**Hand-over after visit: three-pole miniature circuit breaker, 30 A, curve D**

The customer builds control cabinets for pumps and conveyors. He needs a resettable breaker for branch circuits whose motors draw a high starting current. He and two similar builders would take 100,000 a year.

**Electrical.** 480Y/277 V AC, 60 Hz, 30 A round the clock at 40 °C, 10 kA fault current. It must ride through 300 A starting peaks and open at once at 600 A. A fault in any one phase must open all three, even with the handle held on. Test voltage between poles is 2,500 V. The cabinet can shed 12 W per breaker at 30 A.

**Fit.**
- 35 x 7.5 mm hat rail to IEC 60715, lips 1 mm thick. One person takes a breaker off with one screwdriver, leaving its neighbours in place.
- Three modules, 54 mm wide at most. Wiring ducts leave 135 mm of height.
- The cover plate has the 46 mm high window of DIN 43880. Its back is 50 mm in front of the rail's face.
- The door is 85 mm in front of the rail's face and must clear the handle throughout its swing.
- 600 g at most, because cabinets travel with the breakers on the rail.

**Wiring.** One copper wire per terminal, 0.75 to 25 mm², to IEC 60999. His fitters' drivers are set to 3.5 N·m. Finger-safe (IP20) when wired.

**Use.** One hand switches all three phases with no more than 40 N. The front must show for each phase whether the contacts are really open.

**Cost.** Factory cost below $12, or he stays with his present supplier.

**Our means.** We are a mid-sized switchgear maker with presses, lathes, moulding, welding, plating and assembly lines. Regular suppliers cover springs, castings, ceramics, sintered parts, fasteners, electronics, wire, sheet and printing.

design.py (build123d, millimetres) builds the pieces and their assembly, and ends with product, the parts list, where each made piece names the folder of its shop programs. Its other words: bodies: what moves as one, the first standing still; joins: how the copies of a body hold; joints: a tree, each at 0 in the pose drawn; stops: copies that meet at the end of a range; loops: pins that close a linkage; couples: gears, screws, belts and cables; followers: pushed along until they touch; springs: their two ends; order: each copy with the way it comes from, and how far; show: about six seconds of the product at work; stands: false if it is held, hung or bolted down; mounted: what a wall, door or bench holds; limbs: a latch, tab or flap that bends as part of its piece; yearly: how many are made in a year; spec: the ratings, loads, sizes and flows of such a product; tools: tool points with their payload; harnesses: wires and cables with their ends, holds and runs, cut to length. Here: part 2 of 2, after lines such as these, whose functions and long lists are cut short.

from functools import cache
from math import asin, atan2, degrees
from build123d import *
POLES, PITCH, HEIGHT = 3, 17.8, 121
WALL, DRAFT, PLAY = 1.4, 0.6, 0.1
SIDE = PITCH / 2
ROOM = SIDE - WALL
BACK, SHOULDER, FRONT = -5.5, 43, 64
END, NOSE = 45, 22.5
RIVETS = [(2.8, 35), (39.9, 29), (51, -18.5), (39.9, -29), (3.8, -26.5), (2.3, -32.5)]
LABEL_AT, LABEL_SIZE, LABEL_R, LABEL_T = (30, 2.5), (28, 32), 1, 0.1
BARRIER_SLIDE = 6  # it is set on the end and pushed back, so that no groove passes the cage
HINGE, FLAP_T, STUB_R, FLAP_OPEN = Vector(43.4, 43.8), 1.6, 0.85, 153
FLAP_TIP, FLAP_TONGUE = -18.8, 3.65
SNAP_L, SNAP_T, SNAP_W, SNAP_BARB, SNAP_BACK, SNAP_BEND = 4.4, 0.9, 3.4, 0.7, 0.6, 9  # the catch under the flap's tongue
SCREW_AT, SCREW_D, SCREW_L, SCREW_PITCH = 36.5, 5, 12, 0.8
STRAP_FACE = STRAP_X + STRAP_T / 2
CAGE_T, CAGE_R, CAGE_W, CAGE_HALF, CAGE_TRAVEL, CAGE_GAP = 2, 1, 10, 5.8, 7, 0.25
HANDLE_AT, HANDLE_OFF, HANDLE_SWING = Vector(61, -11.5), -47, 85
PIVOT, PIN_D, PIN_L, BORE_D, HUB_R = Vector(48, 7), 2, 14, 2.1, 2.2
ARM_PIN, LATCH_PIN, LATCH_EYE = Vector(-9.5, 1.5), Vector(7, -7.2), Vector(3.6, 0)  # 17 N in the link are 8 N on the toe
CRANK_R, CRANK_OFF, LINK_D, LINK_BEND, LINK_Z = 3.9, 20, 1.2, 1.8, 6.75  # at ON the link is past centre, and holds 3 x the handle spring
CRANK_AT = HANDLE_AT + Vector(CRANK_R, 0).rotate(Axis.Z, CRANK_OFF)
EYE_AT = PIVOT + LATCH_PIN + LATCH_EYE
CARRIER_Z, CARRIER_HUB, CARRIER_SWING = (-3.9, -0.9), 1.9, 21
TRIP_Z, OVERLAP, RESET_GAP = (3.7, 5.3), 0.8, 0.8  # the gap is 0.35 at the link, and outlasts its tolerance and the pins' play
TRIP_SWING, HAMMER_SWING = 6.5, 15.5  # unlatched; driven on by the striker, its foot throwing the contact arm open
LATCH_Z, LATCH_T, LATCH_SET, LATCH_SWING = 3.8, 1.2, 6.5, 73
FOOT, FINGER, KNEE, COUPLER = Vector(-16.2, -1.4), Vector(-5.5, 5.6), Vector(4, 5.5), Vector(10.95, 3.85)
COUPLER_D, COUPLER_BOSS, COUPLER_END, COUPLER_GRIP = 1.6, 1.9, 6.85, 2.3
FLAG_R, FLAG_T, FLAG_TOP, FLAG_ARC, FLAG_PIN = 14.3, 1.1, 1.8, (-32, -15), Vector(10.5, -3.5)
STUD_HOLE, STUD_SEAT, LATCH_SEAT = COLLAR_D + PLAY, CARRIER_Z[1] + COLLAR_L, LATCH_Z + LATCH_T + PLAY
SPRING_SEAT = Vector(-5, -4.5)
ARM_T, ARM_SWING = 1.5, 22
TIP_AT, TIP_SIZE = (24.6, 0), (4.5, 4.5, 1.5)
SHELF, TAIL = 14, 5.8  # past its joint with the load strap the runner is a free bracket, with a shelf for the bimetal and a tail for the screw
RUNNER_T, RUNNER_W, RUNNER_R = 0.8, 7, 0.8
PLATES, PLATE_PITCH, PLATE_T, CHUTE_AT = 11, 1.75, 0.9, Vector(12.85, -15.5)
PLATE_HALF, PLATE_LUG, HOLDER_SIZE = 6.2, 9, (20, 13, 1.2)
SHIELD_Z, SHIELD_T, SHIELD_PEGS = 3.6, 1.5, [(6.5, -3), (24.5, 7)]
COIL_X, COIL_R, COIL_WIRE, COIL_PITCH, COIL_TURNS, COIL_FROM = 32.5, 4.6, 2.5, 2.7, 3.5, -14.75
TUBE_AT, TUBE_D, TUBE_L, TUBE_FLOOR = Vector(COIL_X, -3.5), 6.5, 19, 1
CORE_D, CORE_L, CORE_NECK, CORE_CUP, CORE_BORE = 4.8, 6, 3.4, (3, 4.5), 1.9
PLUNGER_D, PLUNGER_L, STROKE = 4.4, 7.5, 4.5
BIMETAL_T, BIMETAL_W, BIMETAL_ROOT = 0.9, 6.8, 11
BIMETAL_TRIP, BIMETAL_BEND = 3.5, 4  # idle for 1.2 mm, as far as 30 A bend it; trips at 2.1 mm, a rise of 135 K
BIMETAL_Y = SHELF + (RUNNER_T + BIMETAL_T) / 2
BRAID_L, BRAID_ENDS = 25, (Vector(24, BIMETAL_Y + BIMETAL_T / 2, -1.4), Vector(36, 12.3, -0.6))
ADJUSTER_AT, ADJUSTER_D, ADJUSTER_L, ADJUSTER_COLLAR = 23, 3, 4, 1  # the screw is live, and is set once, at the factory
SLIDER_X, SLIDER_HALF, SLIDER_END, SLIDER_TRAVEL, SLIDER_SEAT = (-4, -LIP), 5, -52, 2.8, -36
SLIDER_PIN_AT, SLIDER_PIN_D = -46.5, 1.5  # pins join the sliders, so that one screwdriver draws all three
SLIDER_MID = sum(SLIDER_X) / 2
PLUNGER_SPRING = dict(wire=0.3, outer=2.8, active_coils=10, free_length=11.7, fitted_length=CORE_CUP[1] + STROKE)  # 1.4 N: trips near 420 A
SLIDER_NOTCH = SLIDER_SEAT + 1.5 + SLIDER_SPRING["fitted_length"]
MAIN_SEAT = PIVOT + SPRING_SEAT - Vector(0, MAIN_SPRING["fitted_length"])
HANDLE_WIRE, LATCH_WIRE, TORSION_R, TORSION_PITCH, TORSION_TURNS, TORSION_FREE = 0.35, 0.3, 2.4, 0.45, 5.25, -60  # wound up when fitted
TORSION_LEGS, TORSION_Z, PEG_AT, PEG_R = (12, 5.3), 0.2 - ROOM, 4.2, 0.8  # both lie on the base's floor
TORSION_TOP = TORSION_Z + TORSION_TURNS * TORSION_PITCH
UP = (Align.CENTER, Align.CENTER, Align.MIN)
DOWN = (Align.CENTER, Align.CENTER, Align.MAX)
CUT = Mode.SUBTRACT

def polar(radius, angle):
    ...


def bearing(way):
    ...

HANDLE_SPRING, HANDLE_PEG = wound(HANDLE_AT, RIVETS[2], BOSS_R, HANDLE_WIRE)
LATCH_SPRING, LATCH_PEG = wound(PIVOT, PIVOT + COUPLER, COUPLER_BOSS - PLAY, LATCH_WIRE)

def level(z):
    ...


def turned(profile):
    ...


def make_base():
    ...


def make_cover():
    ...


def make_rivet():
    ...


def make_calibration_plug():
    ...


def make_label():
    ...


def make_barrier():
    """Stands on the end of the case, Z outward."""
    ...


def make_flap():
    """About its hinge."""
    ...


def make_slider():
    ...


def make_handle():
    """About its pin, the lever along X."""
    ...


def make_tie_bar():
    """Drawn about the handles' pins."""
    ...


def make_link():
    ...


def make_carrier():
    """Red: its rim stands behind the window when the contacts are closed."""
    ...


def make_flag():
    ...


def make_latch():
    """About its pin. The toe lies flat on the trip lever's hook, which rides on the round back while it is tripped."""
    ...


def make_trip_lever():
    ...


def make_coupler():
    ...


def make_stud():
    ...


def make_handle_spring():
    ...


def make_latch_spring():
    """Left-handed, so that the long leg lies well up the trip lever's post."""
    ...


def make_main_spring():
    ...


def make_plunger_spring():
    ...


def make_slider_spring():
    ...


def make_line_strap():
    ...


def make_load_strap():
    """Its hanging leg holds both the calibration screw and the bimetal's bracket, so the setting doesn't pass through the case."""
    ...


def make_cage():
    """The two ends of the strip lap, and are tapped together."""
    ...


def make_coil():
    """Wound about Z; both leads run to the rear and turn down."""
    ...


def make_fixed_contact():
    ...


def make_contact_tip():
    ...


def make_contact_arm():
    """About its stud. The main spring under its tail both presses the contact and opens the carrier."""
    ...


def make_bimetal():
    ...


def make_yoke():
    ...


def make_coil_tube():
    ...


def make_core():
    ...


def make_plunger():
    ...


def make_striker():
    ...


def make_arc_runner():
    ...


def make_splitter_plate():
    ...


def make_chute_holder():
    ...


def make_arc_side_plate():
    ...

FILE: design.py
# ---------------------------------------------------------------- Standard parts

def make_terminal_screw():
    with BuildPart() as screw:
        add(turned([(0, -SCREW_L), (1.9, -SCREW_L), (SCREW_D / 2, 0.6 - SCREW_L), (SCREW_D / 2, 0), (4.75, 0), (4.75, 2.6, 1.2), (2.85, 3.7), (0, 3.7)]))
        with BuildSketch(level(3.7)):
            Rectangle(4.8, 1.1)
            Rectangle(1.1, 4.8)
        extrude(amount=-2.4, mode=CUT)
    return screw.part


def make_calibration_screw():
    with BuildPart() as screw:
        Cylinder(ADJUSTER_D / 2, ADJUSTER_L, align=DOWN)
        chamfer(screw.edges().sort_by(Axis.Z)[0], 0.35)
        with BuildSketch():
            RegularPolygon(0.75, 6, major_radius=False)
        extrude(amount=-1.6, mode=CUT)
    return screw.part


def dowel(diameter):
    with BuildPart() as pin:
        Cylinder(diameter / 2, PIN_L, align=UP)
        chamfer(pin.edges().filter_by(GeomType.CIRCLE), diameter / 10)
    return pin.part


def make_pivot_pin():
    return dowel(PIN_D)


def make_slider_pin():
    return dowel(SLIDER_PIN_D)


# ---------------------------------------------------------------- Assembly

POLE = [Plane(origin=((1 - k) * PITCH, 0, HEIGHT / 2), x_dir=(0, -1, 0), z_dir=(-1, 0, 0)).location for k in range(POLES)]  # right to left
ENDS = [pole * Rot(X=turn) for pole in POLE for turn in (0, 180)]  # top, bottom
ALONG_X, ALONG_Y = Rot(Y=90), Rot(X=-90)
SOLENOID = Pos(TUBE_AT) * ALONG_Y
PLUNGER_FACE = SOLENOID * Pos(Z=-CORE_L - STROKE)
STUDS = [(ARM_PIN, STUD_SEAT), (LATCH_PIN, LATCH_SEAT), (FLAG_PIN, STUD_SEAT)]
SLIDER_SPRING_AT = Vector(SLIDER_MID, SLIDER_SEAT + 1.5)


def each(frames, piece, *places):
    return [frame * place * piece for frame in frames for place in places or [Pos()]]


if __name__ == "__main__":
    assembly = Compound(children=[
        *each(POLE, make_base()),  # Base
        *each(POLE, make_cover()),  # Cover
        *each(POLE[1:2], make_rivet(), *[Pos(*centre) for centre in RIVETS]),  # Rivet
        POLE[0] * Pos(*LABEL_AT, -SIDE - LABEL_T) * make_label(),  # Label-1
        *each(ENDS, make_barrier(), Pos(0, END) * ALONG_Y),  # Barrier
        *each(ENDS, make_flap(), Pos(HINGE)),  # Flap
        *each(POLE, make_slider()),  # Rail slider
        *each(POLE[:-1], make_slider_pin(), Pos(SLIDER_MID, SLIDER_PIN_AT, SIDE - PIN_L / 2)),  # Slider pin
        *each(POLE, make_slider_spring(), Pos(SLIDER_SPRING_AT) * ALONG_Y),  # Slider spring
        *each(POLE, make_handle(), Pos(HANDLE_AT) * Rot(Z=HANDLE_OFF)),  # Handle
        POLE[1] * Pos(HANDLE_AT) * Rot(Z=HANDLE_OFF) * make_tie_bar(),  # Tie bar-1
        *each(POLE, make_handle_spring(), HANDLE_SPRING * Pos(Z=TORSION_Z)),  # Handle spring
        *each(POLE, make_link(), Pos(CRANK_AT) * Pos(Z=LINK_Z) * Rot(Z=bearing(EYE_AT - CRANK_AT))),  # Link
        *each(POLE, make_pivot_pin(), *[Pos(at) * Pos(Z=-PIN_L / 2) for at in (PIVOT, HANDLE_AT)]),  # Pivot pin
        *each(POLE, make_carrier(), Pos(PIVOT)),  # Carrier
        *each(POLE, make_flag(), Pos(PIVOT)),  # Flag
        *each(POLE, make_latch(), Pos(PIVOT + LATCH_PIN) * Pos(Z=LATCH_Z)),  # Latch
        *each(POLE, make_contact_arm(), Pos(PIVOT + ARM_PIN) * Pos(Z=-ARM_T / 2)),  # Contact arm
        *each(POLE, make_stud(), *[Pos(PIVOT + pin) * Pos(Z=z) for pin, z in STUDS]),  # Stud
        *each(POLE, make_main_spring(), Pos(MAIN_SEAT) * ALONG_Y),  # Main spring
        *each(POLE, make_trip_lever(), Pos(PIVOT)),  # Trip lever
        *each(POLE, make_latch_spring(), LATCH_SPRING * Pos(Z=TORSION_TOP)),  # Latch spring
        *each(POLE[1:], make_coupler(), Pos(PIVOT + COUPLER) * Pos(Z=COUPLER_GRIP - COUPLER_END)),  # Trip coupler
        *each(ENDS, make_cage(), Pos(STRAP_FACE + CAGE_GAP, SCREW_AT) * ALONG_Y),  # Cage
        *each(ENDS, make_terminal_screw(), Pos(STRAP_FACE + SCREW_L, SCREW_AT) * ALONG_X),  # Terminal screw
        *each(ENDS[1::2], make_line_strap()),  # Line strap
        *each(POLE, make_load_strap()),  # Load strap
        *each(POLE, make_coil(), Pos(COIL_X, COIL_FROM) * ALONG_Y * Rot(Z=-90)),  # Coil
        *each(POLE, make_fixed_contact()),  # Fixed contact
        *each(POLE, make_contact_tip(), Pos(*TIP_AT) * ALONG_Y),  # Contact tip
        *each(POLE, make_bimetal()),  # Bimetal
        *each(POLE, make_calibration_screw(), Pos(TAIL - RUNNER_T / 2 - ADJUSTER_L, ADJUSTER_AT) * Rot(Y=-90)),  # Calibration screw
        *each(POLE, make_calibration_plug(), Pos(BACK, ADJUSTER_AT) * ALONG_X),  # Calibration plug
        *each(POLE, make_yoke()),  # Yoke
        *each(POLE, make_coil_tube(), SOLENOID),  # Coil tube
        *each(POLE, make_core(), SOLENOID),  # Core
        *each(POLE, make_plunger(), PLUNGER_FACE),  # Plunger
        *each(POLE, make_striker(), PLUNGER_FACE),  # Striker
        *each(POLE, make_plunger_spring(), PLUNGER_FACE),  # Plunger spring
        *each(POLE, make_arc_runner()),  # Arc runner
        *each(POLE, make_splitter_plate(), *[Pos(CHUTE_AT) * at * Pos(X=-PLATE_T / 2) * ALONG_X for at in GridLocations(PLATE_PITCH, 0, PLATES, 1)]),  # Splitter plate
        *each(POLE, make_chute_holder(), *[Pos(CHUTE_AT) * Rot(Y=turn) * Pos(Z=PLATE_HALF) for turn in (180, 0)]),  # Chute holder
        *each(POLE, make_arc_side_plate(), Pos(Z=-SHIELD_Z - SHIELD_T), Pos(Z=SHIELD_Z)),  # Arc side plate
    ])


# ---------------------------------------------------------------- Product

FORWARD, UPWARD, LEFT = Vector(0, -1, 0), Vector(0, 0, 1), Vector(-1, 0, 0)
NUMBERS = range(1, POLES + 1)
GREY, DARK, IVORY = "#d4d6d6 plastic", "#55565a plastic", "#e8e2cc plastic"
CASE_PLASTIC, SNAP_PLASTIC, LEVER_PLASTIC = "PA6-GF30 V0", "PA6 V0", "PBT-GF30 V0"
COPPER, SHEET, HEADED, SPRING = "copper ETP", "steel DC01", "cold-heading steel C10C", "spring steel"
MADE = {
    "Base": (CASE_PLASTIC, GREY), "Cover": (CASE_PLASTIC, GREY), "Barrier": (SNAP_PLASTIC, GREY), "Flap": (SNAP_PLASTIC, GREY),
    "Rivet": ("brass C260", "nickel"), "Label": ("polyester film", "#acd276 plastic"), "Rail slider": (CASE_PLASTIC, GREY),
    "Handle": (CASE_PLASTIC, DARK), "Tie bar": (SNAP_PLASTIC, DARK), "Link": ("stainless spring steel 301", "stainless steel"),
    "Carrier": (LEVER_PLASTIC, "#c0281e plastic"), "Flag": (LEVER_PLASTIC, "#86b022 plastic"), "Latch": (SHEET, "zinc steel"),
    "Stud": (HEADED, "zinc steel"), "Trip lever": (LEVER_PLASTIC, IVORY), "Trip coupler": (LEVER_PLASTIC, IVORY),
    "Cage": (SHEET, "zinc steel"), "Line strap": (COPPER, "silver"), "Load strap": (COPPER, "silver"),
    "Coil": (COPPER, "copper"),  # enamelled wire, stripped at both ends
    "Contact tip": ("silver contact AgSnO2", "silver"),
    "Fixed contact": (COPPER, "copper"), "Contact arm": (COPPER, "silver"), "Calibration plug": (SNAP_PLASTIC, GREY),
    "Bimetal": ("bimetal strip steel", "stainless steel"), "Yoke": (SHEET, "zinc steel"), "Coil tube": (LEVER_PLASTIC, IVORY),
    "Core": (HEADED, "zinc steel"), "Plunger": (HEADED, "zinc steel"), "Striker": (LEVER_PLASTIC, IVORY),
    "Arc runner": (SHEET, "copper"), "Splitter plate": (SHEET, "nickel"), "Chute holder": ("vulcanised fibre", "#9a4a3a plastic"),
    "Arc side plate": ("ceramic steatite", "white ceramic"),
    **{f"{name} spring": (SPRING, "steel") for name in ("Main", "Plunger", "Slider", "Handle", "Latch")},
}
pieces = {name: {"folder": name.lower().replace(" ", "_"), "material": material, "finish": finish} for name, (material, finish) in MADE.items()}
pieces["Rivet"]["set"] = True
pieces.update({"Terminal screw": {"bought": "ISO7045 M5x12"}, "Calibration screw": {"bought": "ISO4026 M3x4"},
               "Pivot pin": {"bought": "ISO2338 2x14"}, "Slider pin": {"bought": "ISO2338 1.5x14"}})


def at(frame, point, z=0):
    return (frame * Pos(Vector(point)) * Pos(Z=z)).position


def copies(name, count=POLES, first=1):
    return [f"{name}-{n}" for n in range(first, first + count)]


def hinge(name, on, point, swing, axis=LEFT, **more):
    return {"name": name, "type": "hinge", "on": on, "moves": name, "at": point, "axis": axis, "range": sorted((0, swing)), **more}


def slide(name, point, axis, travel, **more):
    return {**hinge(name, "case", point, travel, axis, **more), "type": "slide"}


def put(*names, way=LEFT, travel=25):
    return {"put": names, "from": way, "travel": travel}


def group(name, first, *steps):
    return {"group": name, "steps": [{"put": [first]}, *steps]}


def terminal_steps(n, outward):
    """The cage is threaded over the strap's lip, then takes its screw."""
    return [{"put": [f"Cage-{n}"], "path": [FORWARD * CAGE_TRAVEL, outward * 15]}, put(f"Terminal screw-{n}", way=FORWARD)]


def all_poles(joint, value):
    return {f"{joint} {k}": value for k in NUMBERS}


ON, LATCHED = {"handle": HANDLE_SWING}, all_poles("latch", 0)
bodies = {"case": ["Base-1"], "handle": [*copies("Handle"), "Tie bar-1"], "slider": copies("Rail slider") + copies("Slider pin", POLES - 1)}
# A latch first turns onto its hook, so a carrier closes at 17.3 to 18.6 degrees; the ranges keep the latch home
joints = [hinge("handle", "case", at(POLE[1], HANDLE_AT), HANDLE_SWING, after=LATCHED),
          slide("slider", at(POLE[1], SLIDER_SPRING_AT), -UPWARD, SLIDER_TRAVEL)]
stops = [{"joint": "handle", "at": end, "between": ["Handle-2", "Cover-2"]} for end in (0, HANDLE_SWING)]
stops += [{"joint": "slider", "at": end, "between": ["Rail slider-2", "Base-2"]} for end in (0, SLIDER_TRAVEL)]
joins = [["Label-1", "Base-1", "glue"], *[[rivet, half, "stake"] for rivet in copies("Rivet", len(RIVETS)) for half in ("Base-1", "Cover-3")]]
loops, couples, followers, springs, limbs, harnesses, order = [], [], [], [], [], [], []

for k, pole in zip(NUMBERS, POLE):
    first, second = 2 * k - 1, 2 * k
    carrier, arm, latch, link, plunger, trip, bimetal = (f"{name} {k}" for name in ("carrier", "arm", "latch", "link", "plunger", "trip", "bimetal"))
    own_coupler = [f"Trip coupler-{k - 1}"] if k > 1 else []
    plates, studs = (copies(name, count, (k - 1) * count + 1) for name, count in (("Splitter plate", PLATES), ("Stud", len(STUDS))))

    def own(*names):
        return [f"{name}-{k}" for name in names]

    bodies.update({carrier: own("Carrier", "Flag") + studs, arm: own("Contact arm"), latch: own("Latch"),
                   link: own("Link"), plunger: own("Plunger", "Striker"), trip: own("Trip lever") + own_coupler})
    joints += [hinge(carrier, "case", at(pole, PIVOT), CARRIER_SWING),
               hinge(link, "handle", at(pole, CRANK_AT), -120),
               hinge(latch, carrier, at(pole, PIVOT + LATCH_PIN, LATCH_Z), LATCH_SWING, after=all_poles("carrier", 0)),
               hinge(trip, carrier, at(pole, PIVOT, TRIP_Z[0]), -HAMMER_SWING),
               hinge(arm, carrier, at(pole, PIVOT + ARM_PIN), -ARM_SWING),
               slide(plunger, at(pole, TUBE_AT), UPWARD, STROKE)]
    loops.append({"between": [link, latch], "at": at(pole, EYE_AT, LATCH_Z + LATCH_T / 2), "axis": LEFT})
    followers += [{"joint": trip, "between": [*own("Trip lever", "Latch", "Striker"), bimetal], "toward": 1},
                  {"joint": arm, "between": own("Contact arm", "Contact tip", "Trip lever"), "toward": 1}]
    stops += [{"joint": joint, "at": end, "between": own(*pair)} for joint, end, *pair in (
        (carrier, 0, "Carrier", "Base"), (arm, 0, "Contact arm", "Carrier"), (latch, 0, "Latch", "Carrier"),
        (plunger, 0, "Plunger", "Coil tube"), (plunger, STROKE, "Plunger", "Core"))]
    joins += [[*own(a, b), how] for a, b, how in (
        ("Coil", "Line strap", "weld"), ("Coil", "Fixed contact", "weld"), ("Contact tip", "Fixed contact", "solder"),
        ("Bimetal", "Arc runner", "weld"), ("Arc runner", "Load strap", "solder"), ("Core", "Coil tube", "press"),
        ("Striker", "Plunger", "press"), ("Load strap", "Base", "press"), ("Load strap", "Cover", "press"),
        ("Calibration screw", "Load strap", "glue"), ("Calibration plug", "Base", "glue"), ("Calibration plug", "Cover", "glue"))]
    joins += [["Tie bar-1", f"Handle-{k}", "snap"], [f"Arc side plate-{second}", f"Cover-{k}", "glue"],
              *[[stud, f"Carrier-{k}", "press"] for stud in studs], *[[coupler, f"Trip lever-{k}", "glue"] for coupler in own_coupler]]
    for n in (first, second):
        joins += [*[[f"Barrier-{n}", half, "snap"] for half in own("Base", "Cover")],
                  *[[plate, f"Chute holder-{n}", "press"] for plate in plates]]  # a light fit, until the case shuts them in
    limbs.append({"name": bimetal, "of": f"Bimetal-{k}", "box": [[BIMETAL_ROOT, 0, -ROOM], [PIVOT.X, NOSE, ROOM]],
                  "at": at(pole, (BIMETAL_ROOT, BIMETAL_Y)), "axis": LEFT, "range": [0, BIMETAL_BEND]})
    harnesses.append({"name": f"Braid {k}", "after": f"@rocker {k}",
                      "ends": {"bimetal": {"on": bimetal, "by": "weld", "at": at(pole, BRAID_ENDS[0]), "out": UPWARD},
                               "arm": {"on": f"Contact arm-{k}", "by": "weld", "at": at(pole, BRAID_ENDS[1]), "out": UPWARD}},
                      "runs": [["bimetal", BRAID_L, "arm"]],
                      "wires": [[f"L{k}", "bimetal.1", "arm.1", "4 mm2 PTFE flex brown", 30]]})
    long_leg, short_leg = (TORSION_R, -TORSION_LEGS[0]), (-TORSION_LEGS[1], TORSION_R)
    springs += [{"copy": f"{name} spring-{k}", "from": ["case", fixed], "to": [body, moving]} for name, fixed, body, moving in (
        ("Main", at(pole, MAIN_SEAT), arm, at(pole, PIVOT + SPRING_SEAT)),
        ("Plunger", at(pole * PLUNGER_FACE, (0, 0), PLUNGER_SPRING["fitted_length"]), plunger, at(pole * PLUNGER_FACE, (0, 0))),
        ("Slider", at(pole, SLIDER_SPRING_AT), "slider", at(pole, (SLIDER_MID, SLIDER_NOTCH))),
        ("Handle", at(pole * HANDLE_SPRING, long_leg, TORSION_Z), "handle", at(pole * HANDLE_SPRING, short_leg, TORSION_TOP)),
        ("Latch", at(pole * LATCH_SPRING, short_leg, TORSION_Z), trip, at(pole * LATCH_SPRING, long_leg, TORSION_TOP)))]
    order += [
        group(f"solenoid {k}", f"Coil tube-{k}", *[put(name, way=UPWARD) for name in own("Plunger", "Striker", "Plunger spring", "Core")]),
        group(f"line side {k}", f"Fixed contact-{k}", put(*own("Contact tip"), way=UPWARD), put(*own("Coil"), way=FORWARD),
              put(*own("Line strap"), way=-FORWARD), put(*own("Yoke"), way=FORWARD),
              {"put": [f"@solenoid {k}"], "path": [UPWARD * -17, FORWARD * 20]}, *terminal_steps(second, -UPWARD)),
        group(f"load side {k}", f"Load strap-{k}", put(*own("Arc runner")), put(*own("Bimetal")),
              put(*own("Calibration screw"), way=-FORWARD), *terminal_steps(first, UPWARD)),
        group(f"rocker {k}", f"Carrier-{k}", put(*own("Flag", "Contact arm")), put(*own("Latch")), put(*studs),
              put(*own("Main spring"), way=-UPWARD)),
        group(f"chute {k}", f"Chute holder-{first}", put(*plates), put(f"Chute holder-{second}")),
        group(f"lid {k}", f"Cover-{k}", put(f"Arc side plate-{second}", way=-LEFT)),
        group(f"pole {k}", f"Base-{k}", put(*copies("Pivot pin", 2, first), f"Arc side plate-{first}"),
              put(*own("Handle spring", "Latch spring", "Slider spring")), put(*own("Rail slider")),
              put(f"@line side {k}"), put(f"@load side {k}", f"@rocker {k}"), put(f"@chute {k}"),
              put(*own("Handle", "Trip lever")), put(*own("Link")), put(f"@lid {k}"), put(*own("Calibration plug"), way=-FORWARD),
              *[put(coupler, way=-LEFT) for coupler in own_coupler]),
    ]

for n, end in enumerate(ENDS, 1):
    flap, catch, screw, cage = (f"{name} {n}" for name in ("flap", "catch", "screw", "cage"))
    keeper = f"{'Cover' if n % 2 else 'Base'}-{(n + 1) // 2}"
    limbs.append({"name": catch, "of": f"Flap-{n}", "box": [[-SNAP_L - 2, FLAP_TIP - 1, 0], [-PLAY, FLAP_TIP + SNAP_T + PLAY, SIDE]],
                  "at": at(end, HINGE + (-PLAY, FLAP_TIP + SNAP_T / 2), FLAP_TONGUE - SNAP_W / 2), "axis": -end.z_axis.direction, "range": [0, SNAP_BEND]})
    bodies.update({flap: [f"Flap-{n}"], screw: [f"Terminal screw-{n}"], cage: [f"Cage-{n}"]})
    axis = at(end, (STRAP_FACE, SCREW_AT))
    # The catch holds the flap shut only, and gives way by itself to a pull; open, the flap swings free
    joints += [hinge(flap, "case", at(end, HINGE), FLAP_OPEN, end.z_axis.direction, after={catch: SNAP_BEND}, holds_by=[f"Flap-{n}", keeper]),
               hinge(screw, "case", axis, 360 * CAGE_TRAVEL / SCREW_PITCH, -FORWARD), slide(cage, axis, FORWARD, CAGE_TRAVEL)]
    couples.append({"follows": cage, "drive": screw, "ratio": SCREW_PITCH / 360, "between": [f"Cage-{n}", f"Terminal screw-{n}"]})
    order.append(group(f"barrier {n}", f"Barrier-{n}", put(f"Flap-{n}", way=-end.y_axis.direction)))

order += [{"put": ["@pole 1"]}, put("Slider pin-1"), put("@pole 2"), put("Slider pin-2"), put("@pole 3"),
          put(*copies("Rivet", len(RIVETS)), travel=60), put("Tie bar-1", way=at(POLE[1], polar(1, HANDLE_OFF)) - POLE[1].position),
          *[{"put": [f"@barrier {n}"], "path": [FORWARD * BARRIER_SLIDE, end.y_axis.direction * 25]} for n, end in enumerate(ENDS, 1)],
          put("Label-1", way=-LEFT)]

CLOSED = {**ON, **all_poles("latch", LATCH_SET)}  # the toes bear on the hooks
SWITCH_ON = {"move": CLOSED, "seconds": 1.2}
TRIPPED = {"move": {**ON, **all_poles("latch", LATCH_SWING)}, "seconds": 0.4}  # all three open, with the bar still up
RESET = {"move": {"handle": 0, **LATCHED, **all_poles("plunger", 0), "bimetal 3": 0}, "seconds": 0.6}

product = {
    "name": "Three-pole miniature circuit breaker, 30 A, curve D",
    "yearly": 100000,
    "pieces": pieces, "bodies": bodies, "joins": joins, "joints": joints, "stops": stops, "loops": loops, "couples": couples,
    "followers": followers, "springs": springs, "limbs": limbs, "harnesses": harnesses, "order": order,
    "stands": False,
    "mounted": copies("Base") + copies("Cover"),
    "show": [SWITCH_ON, {"move": {**CLOSED, **all_poles("plunger", STROKE)}, "seconds": 0.4}, TRIPPED, RESET,  # a short circuit
             SWITCH_ON, {"move": {**CLOSED, "bimetal 3": BIMETAL_TRIP}, "seconds": 1.2}, TRIPPED, RESET],  # an overload in one pole
    "spec": {"size": [POLES * PITCH, 76.5, HEIGHT], "grams": 503, "volts": 480, "amps": 30, "hz": 60, "ka": 10, "watts_lost": 10.2, "ip": "IP20",
             "mates": [[f"Base-{k}", "DIN foot", pole.position, FORWARD] for k, pole in zip(NUMBERS, POLE)],
             "swap": {"pull": FORWARD, "grip": "Cover-2", "release": "slider", "live": False, "tools": True}},
}
